We supply servo drives to builders of packaging machines and machine tools, who order online from stock. We need an AC servo motor with a holding brake and an absolute encoder. It is a middle-priced product and most go out singly by parcel, so some come back for repair.

1. Volume: 6,000 a year.
2. Output: 1.5 kW at 3000 rpm, with 4.9 N m continuous in 40 °C air, 14.7 N m peak and 4500 rpm top speed.
3. Supply: our 200 V three-phase amplifier, which gives 28 A at most.
4. Mounting: the machine has a 95 mm register bore and four M6 threads on a 115 mm circle, on a 100 mm square pad. Only the top, which carries the connectors, may stand outside that square.
5. Shaft: plain, 24 mm h6, 40 mm usable, tip 45 mm from the mounting face.
6. Shaft loads: 686 N across and 196 N along, at the tip. The bearings should last 20,000 hours at 3000 rpm under both.
7. Room: 260 mm behind the mounting face and 110 mm above the shaft's axis, without the cable plugs. At most 9 kg.
8. Brake: holds 7.8 N m with the power off. It releases on 24 V DC, also when that is a tenth low and the motor is hot.
9. Position: 8192 pulses a turn, absolute. Whole turns are counted with the power off, from the amplifier's 3.6 V battery.
10. Cables: customers keep theirs. They end in MS-type plugs of shell size 20, inserts 20-15 for power and 20-29 for signals, and come from above.
11. Sealing: IP55 with both plugs on, the shaft's opening excepted. Some customers will order a standard oil seal on the shaft.
12. Repair: the brake must be checked and relined, and the encoder and connectors replaced, without drawing the rotor.

# The design

**What the numbers ask for**

4.9 N m at 3000 rpm is 4.9 × 314 = 1.54 kW, so the motor drives the shaft directly. The 100 mm square fixes the section and 260 mm the length, and winding, brake and encoder must share them.

The tip load decides the front bearing. With bearing centres 16 and 133.5 mm behind the mounting face, 686 N at the tip puts 686 × 61 / 117.5 = 356 N on the rear bearing and 1,042 N on the front one.

**Order along the shaft**

From the front come the flange with the locating bearing, the finned frame with the stator, the rear bracket with the second bearing and the brake, then the encoder and its cover. That makes 233 mm behind the face.

The brake could sit between rotor and rear bearing. There, relining means taking the rear bracket off, and lining dust falls into the winding. I put it behind the bearing, on the far side of a 4 mm wall in the rear bracket. It is built up from behind, in sight.

**Torque from a 46 mm bore**

The stator is 90 mm outside, 46 mm in the bore and 80 mm long, of 160 sheets of 0.5 mm. Rated torque needs a shear of 4.9 / (2π × 0.023² × 0.080) = 18 kPa at the bore, modest enough for a motor without a fan. A fan would also pull oily dust over the fins.

A distributed winding would have end turns of roughly 25 mm a side. Coils on single teeth stand out only 9.5 mm, which leaves more of the length to brake and encoder. So there are twelve slots and eight poles, with 26 turns of 1.18 mm wire a tooth.

Magnets 3 mm thick are glued to the shaft's 38 mm core and wrapped in glass tape to 45 mm, leaving 0.5 mm of air. At 4500 rpm a 12.8 g magnet pulls 0.0128 × 471² × 0.0205 = 58 N on its bond, about 0.11 MPa. Two rows staggered by 7.5 degrees cancel most of their cogging.

I estimate 15.3 N m at 28 A with magnets at 90 °C and 14.9 at 120 °C, and 183 V induced at 4500 rpm when cold. A 78 mm stack would give only 14.5 N m at 120 °C, 0.2 short of the need.

The rear bracket makes room for the 80 mm. Its spigot is 6.5 mm long, and its bearing boss has a 2.5 mm bevel, which keeps it 1 mm from the end insulator and 3 mm from the coils. A square edge would touch the insulator.

**Getting the heat out**

About 170 W is lost at rated load and leaves by frame and flange. A die-cast frame would need draft, 1.6 mm a side over 117 mm at 0.8 degrees, which would have to be bored away again inside. An extrusion has none, gives fins 1.8 mm thick and hides the four tie bolts in its rails. I use 6063-T6.

The stator is shrunk in with retaining compound. Warm aluminium eases that grip, so a 5 mm key backs it up.

**Shaft and bearings**

The shaft is C45, turned and ground. The tip load stresses it most where the 25 mm seal land ends: 686 × 49 / 1,534 mm³ = 22 MPa. Trebled for the notch, that is 66 against some 250 MPa for C45 in fatigue.

The front bearing is a 6206. With the axial load and the rear spring washer's 75 N its equivalent load is about 1,120 N, so a 19.5 kN rating gives (19.5 / 1.12)³ million turns, about 29,000 hours. A 6205 at 14 kN would reach only some 11,000 under the same load. A steel retainer clamps the outer ring.

The 6004 behind slides against a wave washer, so heat growth does not load the pair. At 42 mm it passes the stator's bore, so the rotor comes out forwards once the brake's hub is off.

**A brake that holds without power**

Six springs of 77 N press an armature on a lined disc, and the disc on a fixed plate. At a worn gap of 0.4 mm they still give 450 N: 450 × 2 × 0.0294 m × 0.4 = 10.6 N m. The 7.8 N m needs a friction of only 0.3.

The new gap is 0.2 to 0.3 mm, set by three turned spacers, the ground armature and linings ground on their disc. A 24 W coil releases the brake. Hot and at 21.6 V I estimate 500 N of pull across 0.4 mm. That leaves at least 0.1 mm for wear, enough for a brake that holds but little for one used to stop loads.

The disc slides on a sintered, toothed hub keyed to the shaft.

**Keeping 0.3 mm in front of the detector**

A code disc on the motor's shaft would save two bearings. But even right behind the brake it would lie some 175 mm from the locating bearing, and over 60 K aluminium outgrows steel by 11.5 × 10⁻⁶ × 175 × 60 = 0.12 mm, 40 % of the optical gap. The encoder therefore has its own housing and spindle, with two preloaded 698 bearings. An Oldham disc drives it and takes up offset and growth.

The glass disc has 1024 lines, divided by 8 into 8192 pulses. A ring magnet on the spindle lets the board count whole turns on the battery; the board's sensors and counter for that are not drawn.

**Castings, seals and small pieces**

Both brackets, the encoder's housing and cover, and the connector block are die cast in A380. At 6,000 a year their pockets, bosses and ribs come out of the die, and cutting is mostly left to seats, joint faces and holes. O-rings seal three spigots. The joint of frame and rear bracket, which the leads cross, takes flange sealant on a 2.2 mm band. The flange has a 45 mm recess for a 25 × 45 oil seal.

Retainer, brake disc, armature and plate are stamped. Slot liners are polyester film, end insulators and the brake's bobbin glass-filled PBT. Bearings, magnets, linings, receptacles, optical parts, keys, clips and screws are bought.

**Leads that allow repair**

The phase leads rise through a notch in the rear bracket that is open to the front, so the bracket goes on and off past them. They run forward in a channel, through a slit grommet, and loop round inside the connector block, so the power receptacle can be lifted and soldered. Brake and encoder leads end in keyed plugs. The encoder's harness makes a loop behind the board, which lets the cover be drawn off.

**Assembly and service**

The wound stator goes into the warm frame and is keyed. The rotor, carrying both bearings and the front bracket, enters from the front. The rear bracket follows with the brake's magnet already in it, and four M5 tie bolts go in from the flange. Then come hub, springs, armature, spacers, disc and plate, then the tested encoder, its cover and the connector block.

For service, four screws free the cover and two the encoder. With three more out, the brake's plate, disc and armature lift off to the rear. Changing the brake's magnet means taking off the rear bracket.

**Check against the brief**

- Continuous 4.9 N m in 40 °C air: to be tested. I expect an 80 K rise in the winding, 120 °C against 155 for the class F wire but only 130 for the polyester slot liners and wedges, which must become class F if the test shows a higher rise.
- Peak 14.7 N m at 28 A: not shown, to be tested. I estimate 15.3 N m with magnets at 90 °C. At 120 °C a 78 mm stack would give 14.5, and the 80 mm one gives 14.5 × 80 / 78 = 14.9 N m. That torque is an estimate only 1 % above the need, and the longer stack raises the induced voltage from 178 to 183 V, so hot peak torque and 4500 rpm must both be settled by a field calculation, then tested.
- 4500 rpm on 200 V: to be tested. The 183 V induced is only 17 V below the supply, and the winding's drop is still to be added.
- Mounting and shaft: met. Pilot 95 h7, 7 mm holes on 115 mm, sides and underside within the 100 mm square. The 24 h6 shaft takes a hub 45 − 5 = 40 mm long up to its shoulder, though the last 2 mm lie over a relief, as is usual on a ground shaft end.
- Bearing life: met by calculation, 29,000 hours in front against the 20,000 asked, and over 90,000 behind at 356 N. Grease life at their temperature is to be worked out and tested.
- Room: met, 233 of 260 mm behind the face and 98 of 110 mm above the axis.
- Mass: estimated at 7.82 kg against 9, to be weighed.
- Brake: holding met, 10.6 N m against 7.8 with linings at their specified friction. Release when hot and at low voltage is to be tested, as 500 N is little over the springs' 450; if it fails, they must be weaker.
- Position: 8192 pulses met by the disc and its divider. The board may run near 100 °C, so its parts are of 125 °C grade. That is to be tested. Counting turns on the battery isn't shown: its sensors and counter must be chosen and added to the board, then tested.
- Plugs: met, with both receptacles on top, 20-15 and 20-29. Their pin order must still be checked against the customers' cables.
- IP55: to be tested. Oil seal: met.
- Repair without drawing the rotor: met.
- Price level and volume: the processes suit 6,000 a year, but the motor is not costed, which must be done before release.
- Parcel post: not shown. A packed motor must be drop-tested, encoder included.

design.py (build123d, millimetres) builds the pieces and their assembly, and ends with product, the parts list, where each made piece names the folder of its shop programs. Its other words: bodies: what moves as one, the first standing still; joins: how the copies of a body hold; joints: a tree, each at 0 in the pose drawn; after: joints that move first; stops: copies that meet at the end of a range; springs: their two ends; cables: drawn only; order: each copy with the way it comes from, and how far; show: about six seconds of the product at work; stands: false if it is held, hung or bolted down; mounted: what a wall, door or bench holds; part_of: the larger machine; carries: the load of its use; yearly: how many are made in a year; spec: the ratings, loads, sizes and flows of such a product; drives: what moves each axis. Part 1 of 3:

FILE: design.py
"""AC servo motor: 1.5 kW, 3000 rpm, 100 mm flange, with a holding brake and an absolute encoder."""
import functools
import math

from build123d import *


# Pieces are drawn with Z along the shaft, rearward, and Y upward. A name that ends in _AT is a distance behind the mounting face.
AXIS_HEIGHT = 50
STOCK = 0.5  # left on the castings where they are machined
DRAFT, CORE_DRAFT, POCKET_DRAFT = 0.8, 1.5, 3
LEAD_IN, CAST_R = 0.5, 0.8
DEEP_SLOT_W, SHALLOW_SLOT_W = 3.9, 2.4  # arc slots core out the castings' thick corners from their joint faces

# Threads: pitch and clearance hole
PITCH = {3: 0.5, 4: 0.7, 5: 0.8}
CLEARANCE = {3: 3.4, 4: 4.5, 5: 5.5}

# Mounting face: 100 mm servo flange, pilot 95 h7, four holes on a circle of 115
FLANGE, FLANGE_CORNERS, FLANGE_T, FLANGE_STEP = 100, 130, 10, 5.5
PILOT_D, PILOT_H, PILOT_CHAMFER = 95, 3, 1
MOUNT_PCD, MOUNT_D, MOUNT_BOSS_D, MOUNT_RELIEF = 115, 7, 13, 33.6
TIE_PCD, TIE_ANGLES, TIE_SINK_D, TIE_SINK, TIE_LENGTH = 105, (33, 123, 213, 303), 9, 5, 155
SEAL_RECESS_D, SEAL_RECESS_AT = 45, 4  # takes a 25 x 45 oil seal where one is ordered
POCKETS, POCKET_ID, POCKET_OD, POCKET_DEPTH, POCKET_RIB = 12, 52, 82, 3.5, 4
RETAINER_PCD, RETAINER_ANGLES, RETAINER_SINK_D, RETAINER_SINK, RETAINER_PAD_D = 78, (30, 150, 270), 8, 6, 12

# Dowels ISO 2338, pressed into reamed holes, clock the encoder housing and the brake
DOWEL_D, DOWEL_L, DOWEL_OUT, DOWEL_FIT, DOWEL_PLAY, DOWEL_HOLE_DEPTH, REAMING = 3, 8, 3.5, 0.03, 0.1, 5, 0.2
HOUSING_DOWEL, BRAKE_DOWEL_ANGLE = (-17.5, 46), 0

# Spigots, turned and bored to IT7; three have an O-ring of 1.5 mm cord squeezed by a fifth
SPIGOT_L, SPIGOT_PLAY = 6, 0.04
FRONT_SPIGOT_D, REAR_SPIGOT_D, HOUSING_SPIGOT_D, COVER_SPIGOT_D = 89, 90, 88, 86
CORD, SEAL_GROOVE_DEPTH, SEAL_GROOVE_W, SEAL_GROOVE_FROM = 1.5, 1.2, 2, 2
SEALANT_LAND = 2.2  # the leads cross the joint of frame and rear bracket, which takes flange sealant on an unbroken band

# Bearings 6206, 6004 and 698: bore, outside, width, inner ring's outside, outer ring's inside; journals k5, bores H6; the 6004 passes the stator's bore
FRONT_BEARING, REAR_BEARING, SPINDLE_BEARING = (30, 62, 16, 40.4, 53), (20, 42, 12, 27, 35.4), (8, 19, 6, 11.5, 15.7)
FRONT_BEARING_AT, REAR_BEARING_AT, BEARING_FIT = 8, 127.5, 0.01
BALL_SHARE, BEARING_PLAY = 0.58, 0.05  # a ball's diameter as a share of the bearing's section, and the room round it
FRONT_WEB_T, FRONT_WEB_HOLE, FRONT_RELIEF_D, FRONT_BOSS_D, FRONT_SPIGOT_ID = 2, 31, 54, 70, 82
FRONT_SLOT_FROM, FRONT_SLOT_FLOOR, FRONT_PIN_D = 45.7, 6, 6
RETAINER_T, RETAINER_OD, RETAINER_ID, RETAINER_EAR_D = 4, 72, 54, 10.5
RETAINER_AT, RETAINER_GRIP = FRONT_BEARING_AT + FRONT_BEARING[2], 0.15  # the outer ring, 0.12 narrower at worst, stands proud of its boss and is clamped
FRONT_BOSS_AT = RETAINER_AT - RETAINER_GRIP
WAVE_OD, WAVE_ID, WAVE_T, WAVE_H, WAVE_PRESS = 41.6, 35, 0.5, 2, 0.2

# Frame: one extruded side, four times round; fins are given by their distances from the side's middle
FRAME_AT, FRAME_L = FLANGE_T, 117
FRAME_SIDE, FRAME_ROOT_D, FRAME_CAST_BORE = 49.5, 96.6, 88
FRAME_FLAT, FRAME_FINS, FRAME_EDGE_FIN, FRAME_RAIL = 8.5, ((12, 13.8), (18.4, 20.2), (24.6, 26.4)), (32, 34.5), 33.3
FRAME_CORNER = 36.9  # leaves room for an M6 washer round each mounting bolt
SERRATIONS, SERRATION_FIRST, SERRATION_PITCH, SERRATION_DEPTH = 8, 39, 1.3, 0.35
DECK, DECK_HALF = 52, FRAME_FINS[1][1]  # the raised flat on top
CHANNEL_W, CHANNEL_FROM_AT, CHANNEL_FLOOR, CHANNEL_R = 20, 98, 47, 5.5  # lead channel
GROMMET_L, GROMMET_SQUEEZE, GROMMET_SLIT = 6, 1, 1
GROMMET_AT = FRAME_AT + FRAME_L - GROMMET_L  # it covers the channel's edge
PHASE_D, LINK_D, BRAKE_LEAD_D, SIGNAL_D = 2.2, 1.6, 1.3, 0.9  # over the insulation
PHASE_LANES, BRAKE_LANES = (2.5, -1.5, -5.5), (8, 5.7)  # the leads' places across the channel
LABEL_L, LABEL_W, LABEL_T, LABEL_AT = 37, 26, 0.1, 43.5

# Rear bracket, encoder housing and encoder cover
BRACKET_AT, BRACKET_L, HOUSING_L, COVER_L = FRAME_AT + FRAME_L, 46, 20, 40
HOUSING_AT = BRACKET_AT + BRACKET_L
COVER_AT = HOUSING_AT + HOUSING_L
BARREL_D, BRACKET_SIDE, EAR_FROM, EAR_TO, RAIL_L, PAD_HALF, PAD_L = 102, 49.7, -36, 20, 41, 22, 40.8
SIDE_GROOVES, SIDE_GROOVE_W, SIDE_GROOVE_ROOT_D = ((-25, 4), (-18, 4), (-11, 4), (11, 4), (18.5, 20)), 5, 93  # each groove's place across the side, and where it starts
UNDER_GROOVES = [(7.5 * k, 4) for k in range(-2, 3)]
BRIDGE_HALF, BRIDGE_TOP, BRIDGE_WALL = 20.5, 66.7, 3
BRACKET_BORE, BRAKE_ROOM_D, BRAKE_SEAT, BRACKET_WALL, BRACKET_BOSS_D, BRACKET_HOLE = 85.5, 82.4, 17.5, 4, 50, 24  # a wall carries the bearing before it and the brake behind it
BOSS_BEVEL = 2.5  # keeps the bearing's boss clear of the coils and of the end insulator's horns
BRAKE_PAD_W, BRAKE_PAD_H = 6, 5  # four pads centre the brake's body
WINDOW_FROM, WINDOW_TO, WINDOW_BAY_W, WINDOW_BAY_L, WINDOW_SILL, NOTCH_W, NOTCH_FLOOR = 1.5, 37.5, 36, 24, 46, 18, 40  # lead window
REAR_SLOT_FROM, REAR_SLOT, SHALLOW_SLOT, HOUSING_SLOT = 44.6, 17.5, 7.5, 13  # inner radius, then depths
REAR_ARCS, FLAT_ARCS = ((32, 57), (119, 140), (212, 237), (296, 320)), ((69, 104), (174, 186), (-6, 6))  # from and to, in degrees
HOUSING_ARCS = ((17, 53), (72, 75), (107, 163), (197, 233), (252, 255), (287, 343))
RAIL_POCKET_FROM = REAR_SPIGOT_D / 2 + LEAD_IN + SEALANT_LAND
RAIL_POCKET_TOP, TIE_FLOOR, EAR_FLOOR = 47.7, 23.5, 26.5  # pockets in the front face
RAIL_POCKETS = [(side + turn, *pocket) for side, *pocket in ((0, 19.5, 34.2, EAR_FLOOR), (0, -31.5, -19.5, TIE_FLOOR), (90, -31.5, -22.8, TIE_FLOOR), (90, 29.4, 34.2, TIE_FLOOR))
                for turn in (0, 180)]  # side, from, to, floor
RAIL_PIN, RAIL_PIN_D, RAIL_PIN_DEPTH = (46, 19), 3.4, 13  # a cored hole, twice round
HOUSING_BORE, HOUSING_STEP, HOUSING_RECESS_D, HOUSING_WEB_T = 85, 16, 79, 3
HOUSING_SCREW, HOUSING_SINK_D, HOUSING_SINK = (23, 44.8), 6, 12  # two screws under the cover's flange hold the encoder while the cover is off
COVER_FLANGE_T, COVER_D, COVER_BORE, COVER_END_T, COVER_BOSS_L = 5, 92.5, 85, 3, 39
COVER_FINS, COVER_FIN_FIRST, COVER_FIN_PITCH, COVER_FIN_T = 5, -24, 8, 3.8
COVER_RIB_ANGLES, COVER_RIB_D, COVER_RIB_ROOT, COVER_RIB_TIP = (36, 45, 54), 99.5, 6, 3
COVER_SCREW = (43.5, -31)  # in each ear
WELL_W, WELL_L, WELL_BOSS_D, WELL_FLOOR, WELL_THROAT_D = 34, 32, 6.6, 45, 23  # under the encoder receptacle

# Receptacles: MS3102A, shell size 20, coupling thread 1 1/4-18 UNEF, four holes on a square of 29.4
POWER_AT, ENCODER_AT = 93, 212
BASE, BASE_T, BASE_R, BASE_HOLES, BASE_HOLE_D = 38, 2.5, 4, 29.4, 3.2
SHELL_D, SHELL_BORE, SHELL_H, SHELL_PITCH, SHELL_THREADS, SHELL_THREAD_DEPTH = 31.75, 27.4, 20, 25.4 / 18, 10, 0.75
TAIL_D, TAIL_L, INSERT_D, INSERT_TOP, CUP_L = 28, 8, 25, 3, 4
SHELL_FOOT_D, SHELL_FOOT_H, SHELL_KEY_ANGLE = 33, 0.4, 180
POWER_PIN_D, POWER_PIN_H, POWER_PIN_PITCH, SIGNAL_PIN_D, SIGNAL_PIN_H, SIGNAL_PIN_PITCH = 2.4, 18.5, 6.8, 1.6, 13.5, 4.6
GASKET_T, GASKET_FITTED, GASKET_HOLE = 1, 0.8, 29
BLOCK, BLOCK_H, BLOCK_WALL, BLOCK_BOSS_D, BLOCK_HOLE = 2 * DECK_HALF, 24, 3.2, 8, 29
LID_T, LID_END_AT, LID_HALF_FRONT, LID_HALF_REAR, LID_SCREW_X, LID_SCREWS_AT = 2, 167.5, 23, 21, 16, (131, 163)
LID_GASKET_T, LID_GASKET_FITTED = 1.5, 1.2
STOP_D, STOP_HOLE = 5.2, 5.4  # bare stops round the screws pass through the gaskets and set their squeeze: block and shells are clamped and earthed metal to metal
BLOCK_BASE = DECK + LID_GASKET_FITTED
POWER_BASE, ENCODER_BASE = BLOCK_BASE + BLOCK_H + GASKET_FITTED, BRIDGE_TOP + GASKET_FITTED
LEAD_HEIGHT = (CHANNEL_FLOOR + BLOCK_BASE) / 2
EARTH_X, EARTH_AT, LUG_ANGLE = 6.5, 81.5, 195
LUG_W, LUG_T, LUG_HOLE, LUG_REACH, LUG_TUBE, LUG_BORE, LUG_BARREL = 8, 1.6, 4.3, 14, 4.2, 2.6, 7  # tubular ring terminal M4
WASHER_T, LOCK_WASHER, EARTH_WASHER = 0.5, (6.2, 1.3, 0.8), (7.6, 1.5, 0.9)  # DIN 127 B: outside, width, thickness

# Stator: 12 slots, needle-wound tooth coils of 26 turns of 1.18 mm wire (40 % copper in the lined slot), four in series to a phase, in star
# Warm it gives 0.6 N m an ampere and 15.3 N m at 28 A, or 14.9 with magnets at 120 C; cold, at 4500 rpm, it induces 183 V. Its 170 W of loss leave by frame and flange, at about 80 K rise in the winding.
STACK_AT, SHEETS, SHEET_T, STACK_FLOAT = 40, 160, 0.5, 0.5  # the stack lies between the frame's step and the rear bracket's spigot
STACK_L = SHEETS * SHEET_T
STATOR_OD, STATOR_BORE, SHRINK_FIT = REAR_SPIGOT_D, 46, 0.1
STATOR_KEY_AT, STATOR_KEY_L, STATOR_KEY_FOOT, STATOR_NOTCH_FLOOR, STATOR_NOTCH_R, STATOR_NOTCH_PLAY = 87, 16, 42.6, 42.4, 0.3, 0.05  # DIN 6885 A 5 x 5 x 16: 11 MPa at peak torque, were the fit to let go
SLOTS, TOOTH_W, TOOTH_ROOT, SHOE_BACK, SLOT_MOUTH = 12, 6.4, 39, 24.6, 2.4
INSULATOR_T, INSULATOR_OD, INSULATOR_RIM_ID, INSULATOR_RIM_H, HORN_H = 1.5, 84.4, 81.4, 8.5, 6
LINER_T, LINER_R, LINER_CUFF, WEDGE_T, WEDGE_W = 0.35, 0.25, 2.5, 0.5, 5.6  # cuffs and lips give 2.8 mm of creepage from coil to stack
SADDLE_R = 1.5  # the wire is bent over this radius, beyond the liner's end
SADDLE_H, LINER_L = LINER_CUFF + SADDLE_R, STACK_L + 2 * LINER_CUFF
WOUND_L = STACK_L + 2 * SADDLE_H
COIL_FROM, NEEDLE_LANE = 25.7, SLOT_MOUTH

# Rotor: 8 poles of surface magnets on the shaft's solid core, under glass tape
POLES, MAGNET_ROWS, MAGNET_T, MAGNET_ARC, WRAP_T = 8, 2, 3, 40, 0.5
MAGNET_STAGGER = 360 / math.lcm(SLOTS, POLES) / MAGNET_ROWS  # the rows' cogging cancels
CORE_OD = 38
BALANCE_OD, BALANCE_T, BALANCE_SEAT_D, BALANCE_FIT = 44, 3, 36, 0.09

# Shaft: end 24 h6 x 40
SHAFT_D, SHAFT_OUT, SHAFT_END_L, SEAL_LAND_D, RELIEF_D, RELIEF_W = 24, 45, 40, 25, 23.5, 2
COLLAR_D, SHOULDER_D, NECK_D, HUB_SEAT_D, CLIP_LAND = 35.6, 25, 19.7, 17, 1.4
# DIN 471: groove, its width, thickness, back, lug, lug's width, eye, gap
FRONT_CLIP, HUB_CLIP, SPINDLE_CLIP = (28.6, 1.6, 1.5, 3.5, 5, 4, 2, 4.2), (16.2, 1.1, 1, 2.3, 3.8, 3.4, 1.7, 3.3), (7.6, 0.9, 0.8, 1.5, 3.2, 2.4, 1.2, 1.8)
KEY_W, KEY_L, KEY_SHAFT_DEPTH, KEY_HUB_DEPTH = 5, 12, 3, 2.3  # DIN 6885 A 5 x 5 x 12

# Brake, built up in the open rear of the bracket: six springs of 77 N on two faces at 29.4 mm hold 10.8 N m at the linings' friction of 0.4, and 7.8 N m at 0.29
# The linings are bonded with stock and then ground on their disc, to 4.2 over both within 0.02: LINING_T takes in the bond line
# The gap is 0.2 to 0.3 new. At 130 C and a tenth under 24 V the coil pulls 610 N across 0.35 and 500 N across 0.4, where the springs push 450 N.
BRAKE_D, BRAKE_PLAY, BRAKE_PCD, BRAKE_ANGLES = 80, 0.2, 72.6, (30, 150, 270)
PLATE_T, PLATE_BORE, LINING_T, DISC_T, ARMATURE_T, ARMATURE_BORE, BRAKE_GAP = 2.8, 42, 1.5, 1.2, 4.8, 30, 0.25
DISC_OD, LINING_ID = 65, 52
YOKE_AT, YOKE_L, YOKE_BORE, YOKE_THREAD = BRACKET_AT + BRAKE_SEAT, 27, 25, 9
POLE_AT = YOKE_AT + YOKE_L
ARMATURE_AT = POLE_AT + BRAKE_GAP
DISC_AT = ARMATURE_AT + ARMATURE_T + LINING_T
PLATE_AT = DISC_AT + DISC_T + LINING_T
COIL_GROOVE_ID, COIL_GROOVE_OD, COIL_GROOVE_DEPTH, BOBBIN_L, BOBBIN_WALL, BOBBIN_RIM_T, BOBBIN_R, POTTING = 46, 66, 21.5, 20.9, 1, 0.9, 0.4, 0.1
YOKE_SLOT_W, BOBBIN_LUG_W, BRAKE_HEADER_L = 7, 6.4, 6  # the coil's header stands on a lug of the bobbin, and slides down a slot in the outer pole
SPRINGS, SPRING_PCD, SPRING_POCKET_D, SPRING_POCKET = 6, 37.5, 6.4, 15.8
SPRING_OD, SPRING_WIRE, SPRING_COILS, SPRING_FREE, SPRING_L = 6, 1.1, 9, 21.5, SPRING_POCKET + BRAKE_GAP
SPACER_OD, SPACER_ID, SPACER_L, SPACER_PLAY = 6.4, 4.2, PLATE_AT - POLE_AT, 0.2
HUB_AT, HUB_L, HUB_MODULE, HUB_TEETH, HUB_BACKLASH, HUB_PLAY, HUB_LEAD_IN = POLE_AT + 0.5, 13, 1.25, 22, 0.15, 0.04, 0.8  # the disc rides in its middle

# Oldham coupling: a tenon on the shaft and one on the encoder's spindle slide in the crossed slots of a disc, which takes up offset and heat growth
# Half a turn is two pole pairs, so the encoder may go on either way round.
COUPLING_D, COUPLING_L, COUPLING_FLOAT, COUPLING_GRIP, TENON_W, TENON_L = 16, 8, 0.5, 0.02, 4, 3
TENON_AT = HUB_AT + HUB_L + HUB_CLIP[1] + CLIP_LAND
SHAFT_END_AT, COUPLING_AT = TENON_AT + TENON_L, TENON_AT + COUPLING_FLOAT
SPINDLE_AT = COUPLING_AT + COUPLING_L + COUPLING_FLOAT - TENON_L

# Encoder: a unit with its own spindle and preloaded bearings, which hold the gap
# The disc has 1024 lines of 123 microns, read as sine and cosine and divided by 8: 8192 pulses. A beam within 2 degrees keeps 96 % of their contrast across the gap.
CODE_GAP, CODE_DISC_OD, CODE_DISC_T, TRACK_R, TRACK_ANGLE = 0.3, 50, 1, 20, 210
CODE_HUB_D, CODE_CENTRING, CODE_FLANGE_D, CODE_FLANGE_T = 16, 0.2, 22, 1.5  # the disc is shifted on its turning spindle until the track runs true to 0.005, then cemented
SPINDLE_COLLAR_D, SPINDLE_COLLAR_L, SPINDLE_LAND, BOND_GAP, BEARING_SHIM_ID, BEARING_SHIM_T = 11, 1.8, 0.8, 0.02, 13, 1
SPINDLE_BOSS_D, SPINDLE_LIP_HOLE, SPINDLE_LIP_T = 26, 16, 1.2
SPINDLE_BEARING_AT = SPINDLE_AT + TENON_L + SPINDLE_LAND + SPINDLE_CLIP[1]
SPINDLE_SHOULDER_AT = SPINDLE_BEARING_AT + 2 * SPINDLE_BEARING[2] + BEARING_SHIM_T
CODE_DISC_AT = SPINDLE_SHOULDER_AT + SPINDLE_COLLAR_L + CODE_FLANGE_T
COUNT_MAGNET_OD, COUNT_MAGNET_ID, COUNT_MAGNET_T = 15, 10, 5
DETECTOR_L, DETECTOR_W, DETECTOR_T, GRATING_T = 9, 8, 2.2, 1
BOARD_AT = CODE_DISC_AT + CODE_DISC_T + CODE_GAP + GRATING_T + DETECTOR_T
BOARD_D, BOARD_T, BOARD_HOLE, BOARD_PLAY, POST_PCD, POST_ANGLES, POST_D = 72, 1.6, 18, 0.1, 62, (30, 150, 270), 6.4
POST_RIB_T, POST_RIB_OD = 2.6, 77  # a lip on each post's rib centres the board
LAMP_D, LAMP_L, LAMP_FLANGE_D, LAMP_LEG_L, LAMP_LEG_PITCH = 4.7, 6.5, 5.4, 2.5, 2.54  # TO-18
LAMP_AT, LAMP_SINK_D, LAMP_SINK, LAMP_BOSS_D, LAMP_SLOT_W, LAMP_SLOT = CODE_DISC_AT - 1.5 - LAMP_L, LAMP_FLANGE_D + 0.1, 3, 9, 4, 8
HEADER_PITCH, HEADER_ENDS, HEADER_L, HEADER_H, PLUG_OUT = 2, 3.9, 7.6, 4.8, 2  # side entry, in the sizes of JST PH
PLUG_GRIP = 0.04
HEADER_WAYS, HEADER_Y, LAMP_WAYS, LAMP_HEADER_R = 12, 19, 2, 30

LOW = (Align.CENTER, Align.CENTER, Align.MIN)


def polar(radius, angle):
    return radius * math.cos(math.radians(angle)), radius * math.sin(math.radians(angle))


def turned(point, angle):
    return polar(math.hypot(*point), math.degrees(math.atan2(point[1], point[0])) + angle)


def circle_of(diameter, angles):
    return [polar(diameter / 2, a) for a in angles]


def lean(length, draft):
    return length * math.tan(math.radians(draft))


def half_section(*points):
    """A section of (radius, z) points, to be revolved about Z; a third number rounds that corner."""
    corners, radii = [p[:2] for p in points], [sum(p[2:]) for p in points]
    with BuildSketch(Plane.XZ) as section:
        with BuildLine():
            if any(radii):
                FilletPolyline(*corners, radius=radii, close=True)
            else:
                Polyline(*corners, close=True)
        make_face()
    return section.sketch


def level(height):
    """The plane that lies at a height over the axis and faces up; its x is X and its y is -Z."""
    return Plane(origin=(0, height, 0), x_dir=(1, 0, 0), z_dir=(0, 1, 0))


def spigot(diameter, root, way, length=SPIGOT_L):
    """Outline of a spigot from its tip to its root; way is the sign of the direction in which it points."""
    r, tip = (diameter - SPIGOT_PLAY) / 2, root + way * length
    return [(r - LEAD_IN, tip), (r, tip - way * LEAD_IN), (r, root)]


def seal_groove(diameter, root, way):
    """Floor radius and the two flanks of the O-ring groove in that spigot."""
    return (diameter / 2 - SEAL_GROOVE_DEPTH, *sorted(root + way * z for z in (SEAL_GROOVE_FROM, SEAL_GROOVE_FROM + SEAL_GROOVE_W)))


def groove_section(floor, z0, z1, reach=3):
    return half_section((floor, z0), (floor + reach, z0), (floor + reach, z1), (floor, z1))


def tap_drill(d):
    return d - PITCH[d]


@functools.cache
def blind_hole(d, depth, drill_d, run_on):
    """A hole below z = 0, with the run-on and the point of the drill that goes first."""
    core, drilled = drill_d / 2, depth + run_on
    corners = dict.fromkeys([(0, 0), (d / 2, 0), (d / 2, -depth), (core, -depth), (core, -drilled), (0, -drilled - lean(core, 31))])
    with BuildPart() as hole:
        revolve(half_section(*corners), Axis.Z)
    return hole.part


def tapped_hole(d, depth):
    return blind_hole(d, depth, tap_drill(d), 2 * PITCH[d])


def dowel_hole():
    return blind_hole(DOWEL_D + DOWEL_PLAY, DOWEL_HOLE_DEPTH, DOWEL_D + DOWEL_PLAY, 0)


def core_slots(z, inside, width, arcs):
    with BuildSketch(Plane.XY.offset(z)) as slots:
        for start, end in arcs:
            SlotArc(Edge.make_circle(inside + width / 2, start_angle=0, end_angle=end - start), width, rotation=start)
    return slots.sketch


def core(section, depth, draft):
    """The hollow that a core of the die leaves: drafted, with a rounded floor."""
    with BuildPart() as hollow:
        extrude(section, amount=depth, taper=draft)
        fillet(hollow.edges().group_by(Axis.Z)[-1 if depth > 0 else 0], CAST_R)
    return hollow.part


def core_pin(d, depth):
    """The tapered hole that a pin of the die leaves above z = 0."""
    with BuildPart() as pin:
        Cone(d / 2, d / 2 - lean(depth, CORE_DRAFT), depth, align=LOW)
    return pin.part


def ring(outside, bore, length, edge=0):
    with BuildPart() as part:
        Cylinder(outside / 2, length, align=LOW)
        Hole(bore / 2)
        if edge:
            chamfer(part.edges().filter_by(GeomType.CIRCLE), edge)
    return part.part


MOUNT_HOLES = circle_of(MOUNT_PCD, (45, 135, 225, 315))
TIE_HOLES = circle_of(TIE_PCD, TIE_ANGLES)
RETAINER_HOLES = circle_of(RETAINER_PCD, RETAINER_ANGLES)
BRAKE_HOLES = circle_of(BRAKE_PCD, BRAKE_ANGLES)
BRAKE_DOWEL = polar(BRAKE_PCD / 2, BRAKE_DOWEL_ANGLE)
SPRING_HOLES = circle_of(SPRING_PCD, range(0, 360, 360 // SPRINGS))
POST_HOLES = circle_of(POST_PCD, POST_ANGLES)
COVER_HOLES = [turned(COVER_SCREW, a) for a in range(0, 360, 90)]
HOUSING_HOLES = [turned(HOUSING_SCREW, a) for a in (0, 180)]
BASE_CORNERS = [(i * BASE_HOLES / 2, j * BASE_HOLES / 2) for i, j in ((1, 1), (-1, 1), (-1, -1), (1, -1))]
LID_HOLES = [(i * LID_SCREW_X, z) for z in LID_SCREWS_AT for i in (1, -1)]
WELL_HOLES = [(x, COVER_AT - ENCODER_AT + y) for x, y in BASE_CORNERS]
TRACK = polar(TRACK_R, TRACK_ANGLE)
TIE_THREAD, COVER_THREAD, HOUSING_THREAD, LID_THREAD, BLOCK_THREAD, BASE_THREAD, POST_THREAD = 11, 12, 9, 8, 6.2, 6.5, 8  # depths

# ---------------------------------------------------------------- housings

FRONT_FACE = [(SEAL_RECESS_D / 2, -PILOT_H), (PILOT_D / 2 - PILOT_CHAMFER, -PILOT_H), (PILOT_D / 2 - 0.01, PILOT_CHAMFER - PILOT_H), (PILOT_D / 2 - 0.01, 0), (FLANGE_CORNERS / 2 + 1, 0)]
FRONT_RECESS = [(SEAL_RECESS_D / 2 + LEAD_IN, -PILOT_H), (SEAL_RECESS_D / 2, LEAD_IN - PILOT_H), (SEAL_RECESS_D / 2, SEAL_RECESS_AT), (FRONT_WEB_HOLE / 2, SEAL_RECESS_AT)]
FRONT_SEAT = [((FRONT_BEARING[1] + BEARING_FIT) / 2 + LEAD_IN, FRONT_BOSS_AT), ((FRONT_BEARING[1] + BEARING_FIT) / 2, FRONT_BOSS_AT - LEAD_IN), ((FRONT_BEARING[1] + BEARING_FIT) / 2, FRONT_BEARING_AT),
              (FRONT_RELIEF_D / 2, FRONT_BEARING_AT), (FRONT_RELIEF_D / 2, SEAL_RECESS_AT + FRONT_WEB_T), (FRONT_WEB_HOLE / 2, SEAL_RECESS_AT + FRONT_WEB_T), (FRONT_WEB_HOLE / 2, SEAL_RECESS_AT)]
FRONT_SPIGOT = [*spigot(FRONT_SPIGOT_D, FLANGE_T, 1), (FLANGE_CORNERS / 2 + 1, FLANGE_T)]
FRONT_GROOVE = seal_groove(FRONT_SPIGOT_D, FLANGE_T, 1)


@functools.cache
def front_bracket_casting():
    face, back, top = -PILOT_H - STOCK, FLANGE_T + STOCK, FRONT_BOSS_AT + STOCK
    floor, web = FLANGE_STEP + 1, SEAL_RECESS_AT + FRONT_WEB_T + STOCK
    with BuildPart() as casting:
        with BuildSketch(Plane.XY.offset(FLANGE_STEP)) as plate:
            Rectangle(FLANGE, FLANGE)
            Circle(FLANGE_CORNERS / 2, mode=Mode.INTERSECT)
            fillet(plate.vertices(), 3)
        extrude(amount=-FLANGE_STEP - STOCK, taper=CORE_DRAFT)
        with BuildSketch(Plane.XY.offset(FLANGE_STEP)) as relieved:  # the corners are relieved round the mounting bolts' bosses
            Circle(MOUNT_PCD / 2 - 1)
            Rectangle(FLANGE, 2 * MOUNT_RELIEF)
            Rectangle(2 * MOUNT_RELIEF, FLANGE)
            Rectangle(FLANGE, FLANGE, mode=Mode.INTERSECT)
            with Locations(*MOUNT_HOLES):
                Circle(MOUNT_BOSS_D / 2)
            fillet(relieved.vertices(), 0.9)
        extrude(amount=back - FLANGE_STEP, taper=CORE_DRAFT)
        with Locations((0, 0, face)):  # pilot
            Cone(PILOT_D / 2 + STOCK, PILOT_D / 2 + STOCK + lean(PILOT_H, POCKET_DRAFT), PILOT_H, align=LOW)
        with Locations((0, 0, back)):  # spigot
            Cone(FRONT_SPIGOT_D / 2 + STOCK + lean(SPIGOT_L, CORE_DRAFT), FRONT_SPIGOT_D / 2 + STOCK, SPIGOT_L - STOCK, align=LOW)
        inner = FRONT_SPIGOT_ID / 2
        revolve(half_section((FRONT_BOSS_D / 2, floor), (inner - lean(top - floor, POCKET_DRAFT) / 2, floor, CAST_R), (inner + lean(top - floor, POCKET_DRAFT) / 2, top), (FRONT_BOSS_D / 2, top)), Axis.Z, mode=Mode.SUBTRACT)
        with Locations((0, 0, floor)):  # bearing boss, and the retainer screws' bosses
            Cone(FRONT_BOSS_D / 2 + lean(top - floor, CORE_DRAFT) + 0.1, FRONT_BOSS_D / 2 + 0.1, top - floor, align=LOW)
        with BuildSketch(Plane.XY.offset(floor)):
            with PolarLocations(RETAINER_PCD / 2 - 4, len(RETAINER_ANGLES), RETAINER_ANGLES[0]):
                SlotCenterToCenter(8, RETAINER_SINK_D + 1.2)
        extrude(amount=top - floor, taper=CORE_DRAFT)
        inside, outside, slope = FRONT_SLOT_FROM, FRONT_SLOT_FROM + SHALLOW_SLOT_W, lean(back - FRONT_SLOT_FLOOR, POCKET_DRAFT)
        revolve(half_section((inside, back), (inside + slope, FRONT_SLOT_FLOOR, CAST_R), (outside - slope, FRONT_SLOT_FLOOR, CAST_R), (outside, back)), Axis.Z, mode=Mode.SUBTRACT)
        with Locations(*[(x, y, face) for x, y in RETAINER_HOLES]):
            add(core_pin(RETAINER_SINK_D - 2 * STOCK, RETAINER_SINK), mode=Mode.SUBTRACT)
        for holes, d, depth in ((TIE_HOLES, TIE_SINK_D, TIE_SINK), (MOUNT_HOLES, MOUNT_D, FLANGE_STEP + STOCK)):
            with Locations(*[(x, y, -STOCK) for x, y in holes]):
                add(core_pin(d - 2 * STOCK, depth), mode=Mode.SUBTRACT)
        with Locations(*[Location((y, x, back), (180, 0, 0)) for x, y in TIE_HOLES]):  # opposite the tie bolts the corners are cored from behind
            add(core_pin(FRONT_PIN_D, back - FRONT_SLOT_FLOOR), mode=Mode.SUBTRACT)
        seat, recess, relief, hole = (d / 2 - STOCK for d in (FRONT_BEARING[1], SEAL_RECESS_D, FRONT_RELIEF_D, FRONT_WEB_HOLE))
        revolve(half_section((0, face), (recess, face), (recess - lean(SEAL_RECESS_AT + PILOT_H, POCKET_DRAFT), SEAL_RECESS_AT - STOCK), (hole, SEAL_RECESS_AT - STOCK), (hole - 0.1, FLANGE_STEP), (hole, web),
                             (relief - 0.1, web), (relief, FRONT_BEARING_AT + STOCK), (seat - lean(FRONT_BEARING[2], CORE_DRAFT), FRONT_BEARING_AT + STOCK), (seat, top), (0, top)), Axis.Z, mode=Mode.SUBTRACT)
        with BuildSketch(Plane.XY.offset(face)) as pockets:
            Circle(POCKET_OD / 2)
            Circle(POCKET_ID / 2, mode=Mode.SUBTRACT)
            with PolarLocations(POCKET_OD / 2, POCKETS):
                Rectangle(POCKET_OD / 2, POCKET_RIB, mode=Mode.SUBTRACT)
            with Locations(*RETAINER_HOLES):
                Circle(RETAINER_PAD_D / 2, mode=Mode.SUBTRACT)
            fillet(pockets.vertices(), 1.5)
        add(core(pockets.sketch, POCKET_DEPTH + STOCK, POCKET_DRAFT), mode=Mode.SUBTRACT)
    return casting.part


def make_front_bracket():
    far = FLANGE_CORNERS / 2 + 1
    with BuildPart() as bracket:
        add(front_bracket_casting())
        revolve(half_section(*FRONT_FACE, (far, -PILOT_H - 1), (SEAL_RECESS_D / 2, -PILOT_H - 1)), Axis.Z, mode=Mode.SUBTRACT)
        revolve(half_section((0, -PILOT_H - 1), (FRONT_RECESS[0][0], -PILOT_H - 1), *FRONT_RECESS, (0, SEAL_RECESS_AT)), Axis.Z, mode=Mode.SUBTRACT)
        revolve(half_section((0, FRONT_BOSS_AT + 1), (far, FRONT_BOSS_AT + 1), (far, FRONT_BOSS_AT), *FRONT_SEAT, (0, SEAL_RECESS_AT)), Axis.Z, mode=Mode.SUBTRACT)
        revolve(half_section((FRONT_SPIGOT[0][0], FRONT_BOSS_AT), *FRONT_SPIGOT, (far, FRONT_BOSS_AT)), Axis.Z, mode=Mode.SUBTRACT)
        revolve(groove_section(*FRONT_GROOVE), Axis.Z, mode=Mode.SUBTRACT)
        with Locations(*MOUNT_HOLES):
            Hole(MOUNT_D / 2)
        with Locations(Rot(180, 0, 0)), Locations(*[(x, -y) for x, y in TIE_HOLES]):
            CounterBoreHole(CLEARANCE[5] / 2, TIE_SINK_D / 2, TIE_SINK)
        with Locations(Pos(0, 0, -PILOT_H) * Rot(180, 0, 0)), Locations(*[(x, -y) for x, y in RETAINER_HOLES]):
            CounterBoreHole(CLEARANCE[4] / 2, RETAINER_SINK_D / 2, RETAINER_SINK)
    return bracket.part


def frame_side(deck):
    """Corners of one side of the extrusion as (out, along, radius), from the rail of the side before to its own rail."""
    tip, root, edge = FRAME_SIDE, lambda t: math.sqrt(FRAME_ROOT_D**2 / 4 - t * t), FRAME_EDGE_FIN[1]
    gap = lambda a, b, before=tip, after=tip: [(before, a, 0.6), (root(a), a, 0.8), (root(b), b, 0.8), (after, b, 0.6)]
    (a0, a1), (b0, b1), (c0, c1) = FRAME_FINS
    run, rise = (FRAME_CORNER - FRAME_RAIL) / 2, (FRAME_CORNER - edge) / 2
    points = [(FRAME_RAIL, -FRAME_CORNER, 0.4)]
    for k in (0, 1):  # two low steps across the corner
        points += [(FRAME_RAIL + (k + 0.8) * run, -FRAME_CORNER + k * rise, 0.5), (FRAME_RAIL + (k + 1) * run, -FRAME_CORNER + (k + 1) * rise, 0.4)]
    for k in range(SERRATIONS):
        u = SERRATION_FIRST + k * SERRATION_PITCH
        points += [(u - SERRATION_DEPTH, -edge, 0), (u, SERRATION_DEPTH - edge, 0), (u + SERRATION_DEPTH, -edge, 0)]
    points += [(tip, -edge, 0.6), *gap(-FRAME_EDGE_FIN[0], -c1)]
    if deck:
        points += gap(-c0, -b1, after=DECK) + gap(b1, c0, before=DECK)
    else:
        points += [p for a, b in ((-c0, -b1), (-b0, -a1), (-a0, -FRAME_FLAT), (FRAME_FLAT, a0), (a1, b0), (b1, c0)) for p in gap(a, b)]
    return points + [(tip, FRAME_RAIL, 1)]


FRAME_CORNERS = [(turned(p[:2], 90 * k), p[2]) for k in range(4) for p in frame_side(deck=k == 1)]


@functools.cache
def frame_section():
    with BuildSketch() as section:
        with BuildLine():
            FilletPolyline(*[p for p, _ in FRAME_CORNERS], radius=[r for _, r in FRAME_CORNERS], close=True)
        make_face()
        Circle(FRAME_CAST_BORE / 2, mode=Mode.SUBTRACT)
        with Locations(*TIE_HOLES):
            Circle(CLEARANCE[5] / 2, mode=Mode.SUBTRACT)
    return section.sketch


FRAME_BORE = [(REAR_SPIGOT_D / 2 + LEAD_IN, FRAME_L), (REAR_SPIGOT_D / 2, FRAME_L - 2 * LEAD_IN), (REAR_SPIGOT_D / 2, STACK_AT - FRAME_AT), (FRONT_SPIGOT_D / 2, STACK_AT - FRAME_AT),
              (FRONT_SPIGOT_D / 2, 2 * LEAD_IN), (FRONT_SPIGOT_D / 2 + LEAD_IN, 0)]  # the step is the stator's stop
BLOCK_HOLES = [(x, POWER_AT + z) for x, z in BASE_CORNERS]


def make_frame():
    with BuildPart() as frame:
        extrude(frame_section(), amount=FRAME_L)
        revolve(half_section(*FRAME_BORE, (0, 0), (0, FRAME_L)), Axis.Z, mode=Mode.SUBTRACT)
        with BuildSketch(level(DECK)):  # lead channel, open to the rear
            with Locations((0, FRAME_AT - CHANNEL_FROM_AT)):
                RectangleRounded(CHANNEL_W, FRAME_L, CHANNEL_R, align=(Align.CENTER, Align.MAX))
        extrude(amount=CHANNEL_FLOOR - DECK, mode=Mode.SUBTRACT)
        with Locations(level(DECK)):
            with Locations(*[(x, FRAME_AT - z) for x, z in BLOCK_HOLES]):
                add(tapped_hole(3, BLOCK_THREAD), mode=Mode.SUBTRACT)
            with Locations((EARTH_X, FRAME_AT - EARTH_AT)):  # earth screw
                Hole(2, FLANGE_T)
        with BuildSketch(level(DECK)):  # the stator's key is pressed in from under the block
            with Locations((0, FRAME_AT - STATOR_KEY_AT)):
                SlotOverall(STATOR_KEY_L, KEY_W - DOWEL_FIT, rotation=90)
        extrude(amount=-FLANGE_T, mode=Mode.SUBTRACT)
    return frame.part


def barrel_outline(z, half_width, bridge=False):
    """The round barrel that the three rear castings share, with four ears that stand like a pinwheel."""
    with BuildSketch(Plane.XY.offset(z)) as outline:
        Circle(BARREL_D / 2)
        Rectangle(2 * half_width, 2 * half_width, mode=Mode.INTERSECT)
        with PolarLocations(0, 4), Locations((0, EAR_FROM)):
            Rectangle(half_width, EAR_TO - EAR_FROM, align=(Align.MIN, Align.MIN))
        if bridge:
            Rectangle(2 * BRIDGE_HALF, BRIDGE_TOP, align=(Align.CENTER, Align.MIN))
        fillet(outline.vertices(), 1.5)
    return outline.sketch


BEARING_FROM, BEARING_FLOOR, WALL_FROM = REAR_BEARING_AT - BRACKET_AT, REAR_BEARING_AT + REAR_BEARING[2] + WAVE_H - BRACKET_AT, BRAKE_SEAT - BRACKET_WALL
BRACKET_SPIGOT_L = BRACKET_AT - STACK_AT - STACK_L - STACK_FLOAT
BRACKET_SPIGOT = [*spigot(REAR_SPIGOT_D, 0, -1, BRACKET_SPIGOT_L), (BRIDGE_TOP + 4, 0)]
BEARING_SEAT_R, BRAKE_SEAT_R = (REAR_BEARING[1] + BEARING_FIT) / 2, (BRAKE_D + BRAKE_PLAY) / 2
BRACKET_SEAT = [(BEARING_SEAT_R + LEAD_IN, BEARING_FROM), (BEARING_SEAT_R, BEARING_FROM + 2 * LEAD_IN), (BEARING_SEAT_R, BEARING_FLOOR), (BRACKET_HOLE / 2 - 1, BEARING_FLOOR)]
BRACKET_BRAKE_SEAT = [(BRAKE_SEAT_R + LEAD_IN, BRAKE_SEAT + BRAKE_PAD_H), (BRAKE_SEAT_R, BRAKE_SEAT + BRAKE_PAD_H - 2 * LEAD_IN), (BRAKE_SEAT_R, BRAKE_SEAT), (BRACKET_HOLE / 2 - 1, BRAKE_SEAT)]
# An O-ring in the seat keeps the sliding outer ring from creeping round when the bracket is warm
CREEP_GROOVE = (REAR_BEARING[1] / 2 + SEAL_GROOVE_DEPTH, *(BEARING_FROM + (REAR_BEARING[2] + way * SEAL_GROOVE_W) / 2 for way in (-1, 1)))
BRACKET_REAR_SPIGOT = [*spigot(HOUSING_SPIGOT_D, BRACKET_L, 1), (BRIDGE_TOP + 4, BRACKET_L)]
BRACKET_REAR_GROOVE = seal_groove(HOUSING_SPIGOT_D, BRACKET_L, 1)


@functools.cache
def lead_window():
    """The opening in the rear bracket's top through which the phase and brake leads rise."""
    foot = BRAKE_D / 2 - 5
    slope = lean(WINDOW_SILL - foot, POCKET_DRAFT)
    with BuildPart() as window:
        with BuildSketch(level(DECK + STOCK)) as opening:
            with Locations((0, -(WINDOW_FROM + WINDOW_TO) / 2)):
                Rectangle(CHANNEL_W + 1, WINDOW_TO - WINDOW_FROM)
            with Locations((0, BRACKET_AT - sum(LID_SCREWS_AT) / 2)):
                Rectangle(WINDOW_BAY_W, WINDOW_BAY_L)
            fillet(opening.vertices(), 2)
        extrude(amount=foot - DECK - STOCK, taper=POCKET_DRAFT)
        with BuildSketch(Plane.YZ):  # the wall rises into it as a sill, which keeps the linings' dust from the winding
            Polygon((foot, WALL_FROM), (WINDOW_SILL, WALL_FROM + slope), (WINDOW_SILL, BRAKE_SEAT + STOCK - slope), (foot, BRAKE_SEAT + STOCK), align=None)
        extrude(amount=WINDOW_BAY_W, both=True, mode=Mode.SUBTRACT)
    return window.part


@functools.cache
def rear_bracket_casting():
    face, back, nose, tail = -STOCK, BRACKET_L + STOCK, -BRACKET_SPIGOT_L, BRACKET_L + SPIGOT_L
    with BuildPart() as casting:
        extrude(barrel_outline(face, BRACKET_SIDE), amount=back - face, taper=DRAFT)
        with BuildSketch(Plane.XY.offset(face)):  # the rails of the tie bolts go on from the frame's
            RectangleRounded(2 * FRAME_RAIL, 2 * BRACKET_SIDE, 1.5)
            RectangleRounded(2 * BRACKET_SIDE, 2 * FRAME_RAIL, 1.5)
        extrude(amount=RAIL_L - face, taper=DRAFT)
        with BuildSketch(Plane.XY.offset(RAIL_L - 0.5)):  # the bridge's front wall
            RectangleRounded(2 * BRIDGE_HALF, BRIDGE_TOP, 2, align=(Align.CENTER, Align.MIN))
        extrude(amount=back - RAIL_L + 0.5, taper=CORE_DRAFT)
        with BuildSketch(Plane.YZ):
            Polygon((DECK, RAIL_L - 1), (BRIDGE_TOP + 1, RAIL_L - 1), (BRIDGE_TOP + 1, RAIL_L + lean(BRIDGE_TOP - DECK, CORE_DRAFT)), (DECK, PAD_L), align=None)
        extrude(amount=BRIDGE_HALF + 1, both=True, mode=Mode.SUBTRACT)
        with BuildSketch(Plane.XY.offset(face)):  # pad under the lead cover
            Polygon((-PAD_HALF - 0.3, DECK - 4), (PAD_HALF + 0.3, DECK - 4), (PAD_HALF, DECK + STOCK), (-PAD_HALF, DECK + STOCK), align=None)
        extrude(amount=RAIL_L - face)
        for side, grooves in ((0, SIDE_GROOVES), (180, SIDE_GROOVES), (270, UNDER_GROOVES)):
            for t, start in grooves:
                root = math.sqrt(SIDE_GROOVE_ROOT_D**2 / 4 - max(0, abs(t) - SIDE_GROOVE_W / 2) ** 2)
                with BuildSketch(Plane.XY.offset(back)):
                    with Locations(turned((root + 10, t), side)):
                        RectangleRounded(20, SIDE_GROOVE_W, 1.5, rotation=side)
                extrude(amount=start - back, taper=DRAFT, mode=Mode.SUBTRACT)
        with Locations((0, 0, nose)):  # spigots, the winding's room with the bearing's boss, and the brake's room
            Cone(REAR_SPIGOT_D / 2 + STOCK, REAR_SPIGOT_D / 2 + STOCK + lean(face - nose, CORE_DRAFT), face - nose, align=LOW)
        with Locations((0, 0, back)):
            Cone(HOUSING_SPIGOT_D / 2 + STOCK + lean(SPIGOT_L, CORE_DRAFT), HOUSING_SPIGOT_D / 2 + STOCK, tail - back, align=LOW)
        mouth, boss, seat, hole, high = BRACKET_BORE / 2, BRACKET_BOSS_D / 2, REAR_BEARING[1] / 2 - STOCK, BRACKET_HOLE / 2, WALL_FROM - BEARING_FROM
        room, ledge, floor = BRAKE_ROOM_D / 2, BRAKE_D / 2 - STOCK, BRAKE_SEAT + STOCK
        revolve(half_section((0, nose), (mouth, nose), (mouth - lean(WALL_FROM - nose, CORE_DRAFT), WALL_FROM, 2 * CAST_R), (boss + lean(high, CORE_DRAFT), WALL_FROM, 2 * CAST_R), (boss, BEARING_FROM + BOSS_BEVEL), (boss - BOSS_BEVEL, BEARING_FROM), (seat, BEARING_FROM),
                             (seat - lean(high, CORE_DRAFT), BEARING_FLOOR - STOCK), (hole + 0.2, BEARING_FLOOR - STOCK), (hole, floor),
                             (room - lean(tail - floor, DRAFT), floor, LEAD_IN), (room, tail), (0, tail)), Axis.Z, mode=Mode.SUBTRACT)
        with BuildSketch(Plane.XY.offset(BRAKE_SEAT)):
            with PolarLocations(ledge, len(TIE_ANGLES), TIE_ANGLES[0]):
                RectangleRounded(2.5, BRAKE_PAD_W, CAST_R, align=(Align.MIN, Align.CENTER))
        extrude(amount=BRAKE_PAD_H, taper=CORE_DRAFT)
        add(lead_window(), mode=Mode.SUBTRACT)
        with Locations(level(DECK + STOCK)), Locations(*[Location((x, BRACKET_AT - z, 0), (180, 0, 0)) for x, z in LID_HOLES]):
            add(core_pin(tap_drill(3) - STOCK / 2, LID_THREAD), mode=Mode.SUBTRACT)
        for side, start, end, floor in RAIL_POCKETS:
            touch = (start + end) / 2  # the pocket's inner side is a tangent to the sealant's band
            corners = [(x, (RAIL_POCKET_FROM**2 - x * touch) / math.sqrt(RAIL_POCKET_FROM**2 - touch**2)) for x in (start, end)] + [(end, RAIL_POCKET_TOP), (start, RAIL_POCKET_TOP)]
            with BuildSketch(Plane.XY.offset(face)) as pocket:
                Polygon(*[turned(p, side) for p in corners], align=None)
                fillet(pocket.vertices(), 1.6)
            add(core(pocket.sketch, floor - face, DRAFT), mode=Mode.SUBTRACT)
        with PolarLocations(0, 2), Locations((*RAIL_PIN, face)):
            add(core_pin(RAIL_PIN_D, RAIL_PIN_DEPTH), mode=Mode.SUBTRACT)
        add(core(core_slots(back, REAR_SLOT_FROM, DEEP_SLOT_W, REAR_ARCS), -REAR_SLOT, DRAFT), mode=Mode.SUBTRACT)
        extrude(core_slots(back, REAR_SLOT_FROM, SHALLOW_SLOT_W, FLAT_ARCS), amount=-SHALLOW_SLOT, taper=POCKET_DRAFT, mode=Mode.SUBTRACT)
        with Locations(*[Location((x, y, back), (180, 0, 0)) for x, y in COVER_HOLES]):
            add(core_pin(tap_drill(4) - STOCK / 2, COVER_THREAD - 1), mode=Mode.SUBTRACT)
    return casting.part


def make_rear_bracket():
    far, nose, tail = BRACKET_SPIGOT[-1][0], -BRACKET_SPIGOT_L - 1, BRACKET_L + SPIGOT_L + 1
    with BuildPart() as bracket:
        add(rear_bracket_casting())
        revolve(half_section((BRACKET_SPIGOT[0][0], nose), *BRACKET_SPIGOT, (far, nose)), Axis.Z, mode=Mode.SUBTRACT)
        revolve(half_section((BRACKET_REAR_SPIGOT[0][0], tail), *BRACKET_REAR_SPIGOT, (far, tail)), Axis.Z, mode=Mode.SUBTRACT)
        for seat in (BRACKET_SEAT, BRACKET_BRAKE_SEAT):
            revolve(half_section((0, seat[0][1]), *seat, (0, seat[-1][1])), Axis.Z, mode=Mode.SUBTRACT)
        revolve(groove_section(*BRACKET_REAR_GROOVE), Axis.Z, mode=Mode.SUBTRACT)
        revolve(groove_section(*CREEP_GROOVE, reach=-3), Axis.Z, mode=Mode.SUBTRACT)
        with Locations((0, DECK, PAD_L)):  # the pad is milled level with the frame's deck
            Box(2 * PAD_HALF + 2, 2, BRACKET_L, align=(Align.CENTER, Align.MIN, Align.MAX), mode=Mode.SUBTRACT)
        with Locations((0, NOTCH_FLOOR, 2 * WINDOW_FROM + 2)):  # the window is open to the front, so that the bracket goes on and comes off past the phase leads
            Box(NOTCH_W, DECK, BRACKET_L, align=(Align.CENTER, Align.MIN, Align.MAX), mode=Mode.SUBTRACT)
        with Locations(*[Location((x, y, TIE_FLOOR), (180, 0, 0)) for x, y in TIE_HOLES]):
            add(tapped_hole(5, TIE_THREAD), mode=Mode.SUBTRACT)
        with Locations(*[(x, y, BRACKET_L) for x, y in COVER_HOLES]):
            add(tapped_hole(4, COVER_THREAD), mode=Mode.SUBTRACT)
        with Locations(*[(x, y, BRACKET_L) for x, y in HOUSING_HOLES]):
            add(tapped_hole(3, HOUSING_THREAD), mode=Mode.SUBTRACT)
        with Locations((*HOUSING_DOWEL, BRACKET_L)):
            add(blind_hole(DOWEL_D - DOWEL_FIT, DOWEL_HOLE_DEPTH, DOWEL_D - REAMING, STOCK), mode=Mode.SUBTRACT)
        with Locations(level(DECK)), Locations(*[(x, BRACKET_AT - z) for x, z in LID_HOLES]):
            add(tapped_hole(3, LID_THREAD), mode=Mode.SUBTRACT)
        for holes, d in ((BRAKE_HOLES, CLEARANCE[4]), ([BRAKE_DOWEL], DOWEL_D - DOWEL_FIT)):
            with Locations(*[(x, y, WALL_FROM) for x, y in holes]):
                Cylinder(d / 2, BRACKET_WALL, align=LOW, mode=Mode.SUBTRACT)
    return bracket.part


def socket(diameter):
    """Outline of the bore that takes a spigot, from its mouth at z = 0 inward."""
    return [(diameter / 2 + LEAD_IN, 0), (diameter / 2, 2 * LEAD_IN), (diameter / 2, SPIGOT_L + LEAD_IN), (diameter / 2 - 3, SPIGOT_L + LEAD_IN)]


HOUSING_SPIGOT = [*spigot(COVER_SPIGOT_D, HOUSING_L, 1), (BRIDGE_TOP + 4, HOUSING_L)]
HOUSING_GROOVE = seal_groove(COVER_SPIGOT_D, HOUSING_L, 1)

WEB_BACK, POST_TOP, LAMP_SEAT, SPINDLE_LIP = HOUSING_L + SPIGOT_L, BOARD_AT - HOUSING_AT, LAMP_AT - HOUSING_AT, SPINDLE_SHOULDER_AT - HOUSING_AT
WEB_FROM, RIB_TOP, LAMP_BOSS_TOP, SPINDLE_BOSS_TOP = WEB_BACK - HOUSING_WEB_T, POST_TOP + BOARD_T, LAMP_SEAT + LAMP_SINK, SPINDLE_LIP + SPINDLE_LIP_T
SPINDLE_SEAT_R, BOARD_SEAT_R = (SPINDLE_BEARING[1] + BOND_GAP) / 2, (BOARD_D + BOARD_PLAY) / 2
SPINDLE_SEAT = [(SPINDLE_SEAT_R + LEAD_IN, WEB_FROM), (SPINDLE_SEAT_R, WEB_FROM + LEAD_IN), (SPINDLE_SEAT_R, SPINDLE_LIP), (SPINDLE_LIP_HOLE / 2 - 0.5, SPINDLE_LIP)]
BOARD_SEAT = [(BOARD_SEAT_R + LEAD_IN, RIB_TOP), (BOARD_SEAT_R, RIB_TOP - LEAD_IN), (BOARD_SEAT_R, POST_TOP), ((POST_PCD - POST_D) / 2 - 1, POST_TOP)]


@functools.cache
def encoder_housing_casting():
    face, back, posts, ribs, lamp = -STOCK, HOUSING_L + STOCK, POST_TOP + STOCK - WEB_BACK, RIB_TOP - WEB_BACK, LAMP_BOSS_TOP - WEB_BACK
    with BuildPart() as casting:
        extrude(barrel_outline(face, FLANGE / 2, bridge=True), amount=back - face, taper=DRAFT)
        with Locations((0, 0, back)):
            Cone(COVER_SPIGOT_D / 2 + STOCK + lean(SPIGOT_L, CORE_DRAFT), COVER_SPIGOT_D / 2 + STOCK, WEB_BACK - back, align=LOW)
        with Locations((0, 0, WEB_BACK)):
            Cone(SPINDLE_BOSS_D / 2 + lean(SPINDLE_BOSS_TOP - WEB_BACK, CORE_DRAFT), SPINDLE_BOSS_D / 2, SPINDLE_BOSS_TOP - WEB_BACK, align=LOW)
        with BuildSketch(Plane.XY.offset(LAMP_BOSS_TOP)) as boss:  # the lamp's boss is tied to the spindle's by a rib
            with Locations(TRACK):
                Circle(LAMP_BOSS_D / 2)
            Rectangle(TRACK_R, POST_RIB_T, rotation=TRACK_ANGLE, align=(Align.MIN, Align.CENTER))
            fillet(boss.vertices().filter_by(lambda v: math.hypot(v.X, v.Y) > SPINDLE_BOSS_D / 2), CAST_R)
        extrude(amount=-lamp, taper=-CORE_DRAFT)
        with BuildSketch(Plane.XY.offset(LAMP_BOSS_TOP)):  # room for the lamp's legs and leads
            with Locations(polar(TRACK_R + LAMP_BOSS_D / 2, TRACK_ANGLE)):
                SlotCenterToCenter(LAMP_BOSS_D, LAMP_SLOT_W, rotation=TRACK_ANGLE)
        extrude(amount=-LAMP_SLOT, taper=CORE_DRAFT, mode=Mode.SUBTRACT)
        with Locations(*[(x, y, WEB_BACK) for x, y in POST_HOLES]):
            Cone(POST_D / 2 + lean(posts, DRAFT), POST_D / 2, posts, align=LOW)
        with BuildSketch(Plane.XY.offset(RIB_TOP)):
            with PolarLocations(POST_RIB_OD / 2, len(POST_ANGLES), POST_ANGLES[0]):
                RectangleRounded((POST_RIB_OD - POST_PCD) / 2 - 2, POST_RIB_T, CAST_R, align=(Align.MAX, Align.CENTER))
        extrude(amount=-ribs, taper=-DRAFT)
        mouth, bore, recess, seat, hole = HOUSING_SPIGOT_D / 2 - STOCK, HOUSING_BORE / 2, HOUSING_RECESS_D / 2, SPINDLE_BEARING[1] / 2 - STOCK, SPINDLE_LIP_HOLE / 2
        revolve(half_section((0, face), (mouth, face), (mouth - lean(SPIGOT_L, CORE_DRAFT), SPIGOT_L), (bore, SPIGOT_L), (bore - lean(HOUSING_STEP - SPIGOT_L, POCKET_DRAFT), HOUSING_STEP, CAST_R), (recess, HOUSING_STEP),
                             (recess - lean(WEB_FROM - HOUSING_STEP, POCKET_DRAFT), WEB_FROM, CAST_R), (seat, WEB_FROM), (seat - lean(SPINDLE_LIP - WEB_FROM, CORE_DRAFT), SPINDLE_LIP - STOCK),
                             (hole + 0.1, SPINDLE_LIP - STOCK), (hole, SPINDLE_BOSS_TOP), (0, SPINDLE_BOSS_TOP)), Axis.Z, mode=Mode.SUBTRACT)
        with BuildSketch(Plane.XY.offset(back)) as bridge:  # the bridge is hollow
            with Locations((0, BARREL_D / 2 - BRIDGE_WALL)):
                RectangleRounded(2 * (BRIDGE_HALF - BRIDGE_WALL), BRIDGE_TOP - BARREL_D / 2, 2.5, align=(Align.CENTER, Align.MIN))
        add(core(bridge.sketch, BRIDGE_WALL - back, POCKET_DRAFT), mode=Mode.SUBTRACT)
        add(core(core_slots(back, REAR_SLOT_FROM, DEEP_SLOT_W, HOUSING_ARCS), -HOUSING_SLOT, CORE_DRAFT), mode=Mode.SUBTRACT)
        with Locations(*[(x, y, face) for x, y in COVER_HOLES]):
            add(core_pin(CLEARANCE[4] - STOCK, HOUSING_L / 2 + 2), mode=Mode.SUBTRACT)
        with Locations(*[Location((x, y, back), (180, 0, 0)) for x, y in HOUSING_HOLES]):
            add(core_pin(HOUSING_SINK_D - STOCK, HOUSING_SINK), mode=Mode.SUBTRACT)
    return casting.part


def make_encoder_housing():
    far = HOUSING_SPIGOT[-1][0]
    with BuildPart() as housing:
        add(encoder_housing_casting())
        revolve(half_section((0, -1), (far, -1), (far, 0), *socket(HOUSING_SPIGOT_D), (0, SPIGOT_L + LEAD_IN)), Axis.Z, mode=Mode.SUBTRACT)
        revolve(half_section(*HOUSING_SPIGOT, (far, WEB_BACK)), Axis.Z, mode=Mode.SUBTRACT)
        revolve(groove_section(*HOUSING_GROOVE), Axis.Z, mode=Mode.SUBTRACT)
        for seat in (SPINDLE_SEAT, BOARD_SEAT):
            revolve(half_section((0, seat[0][1]), *seat, (0, seat[-1][1])), Axis.Z, mode=Mode.SUBTRACT)
        with Locations(*COVER_HOLES):
            Hole(CLEARANCE[4] / 2)
        with Locations(*[(x, y, HOUSING_L) for x, y in HOUSING_HOLES]):
            CounterBoreHole(CLEARANCE[3] / 2, HOUSING_SINK_D / 2, HOUSING_SINK)
        with Locations(Location((*HOUSING_DOWEL, 0), (180, 0, 0))):
            add(dowel_hole(), mode=Mode.SUBTRACT)
        with Locations(*[(x, y, POST_TOP) for x, y in POST_HOLES]):
            add(tapped_hole(3, POST_THREAD), mode=Mode.SUBTRACT)
        with Locations((*TRACK, LAMP_SEAT)):
            Cylinder(LAMP_SINK_D / 2, LAMP_SINK, align=LOW, mode=Mode.SUBTRACT)
    return housing.part


def screwed_room(width, length, boss_d):
    """The hollow under a receptacle, between its four screw bosses."""
    with BuildSketch() as room:
        Rectangle(width, length)
        with Locations(*BASE_CORNERS):
            Circle(boss_d / 2, mode=Mode.SUBTRACT)
        fillet(room.vertices(), 1.8)
    return room.sketch


@functools.cache
def receptacle_well():
    """The room under the encoder receptacle, and its throat into the cover."""
    top, bottom = BRIDGE_TOP + 2 * STOCK, COVER_BORE / 2 - 4
    with BuildPart() as well:
        with BuildSketch(level(top)):
            with Locations((0, COVER_AT - ENCODER_AT)):
                add(screwed_room(WELL_W, WELL_L, WELL_BOSS_D))
        extrude(amount=WELL_FLOOR - top, taper=CORE_DRAFT)
        with Locations(level(bottom)), Locations((0, COVER_AT - ENCODER_AT)):
            Cone(WELL_THROAT_D / 2 - lean(WELL_FLOOR - bottom, POCKET_DRAFT), WELL_THROAT_D / 2, WELL_FLOOR - bottom, align=LOW)
    return well.part
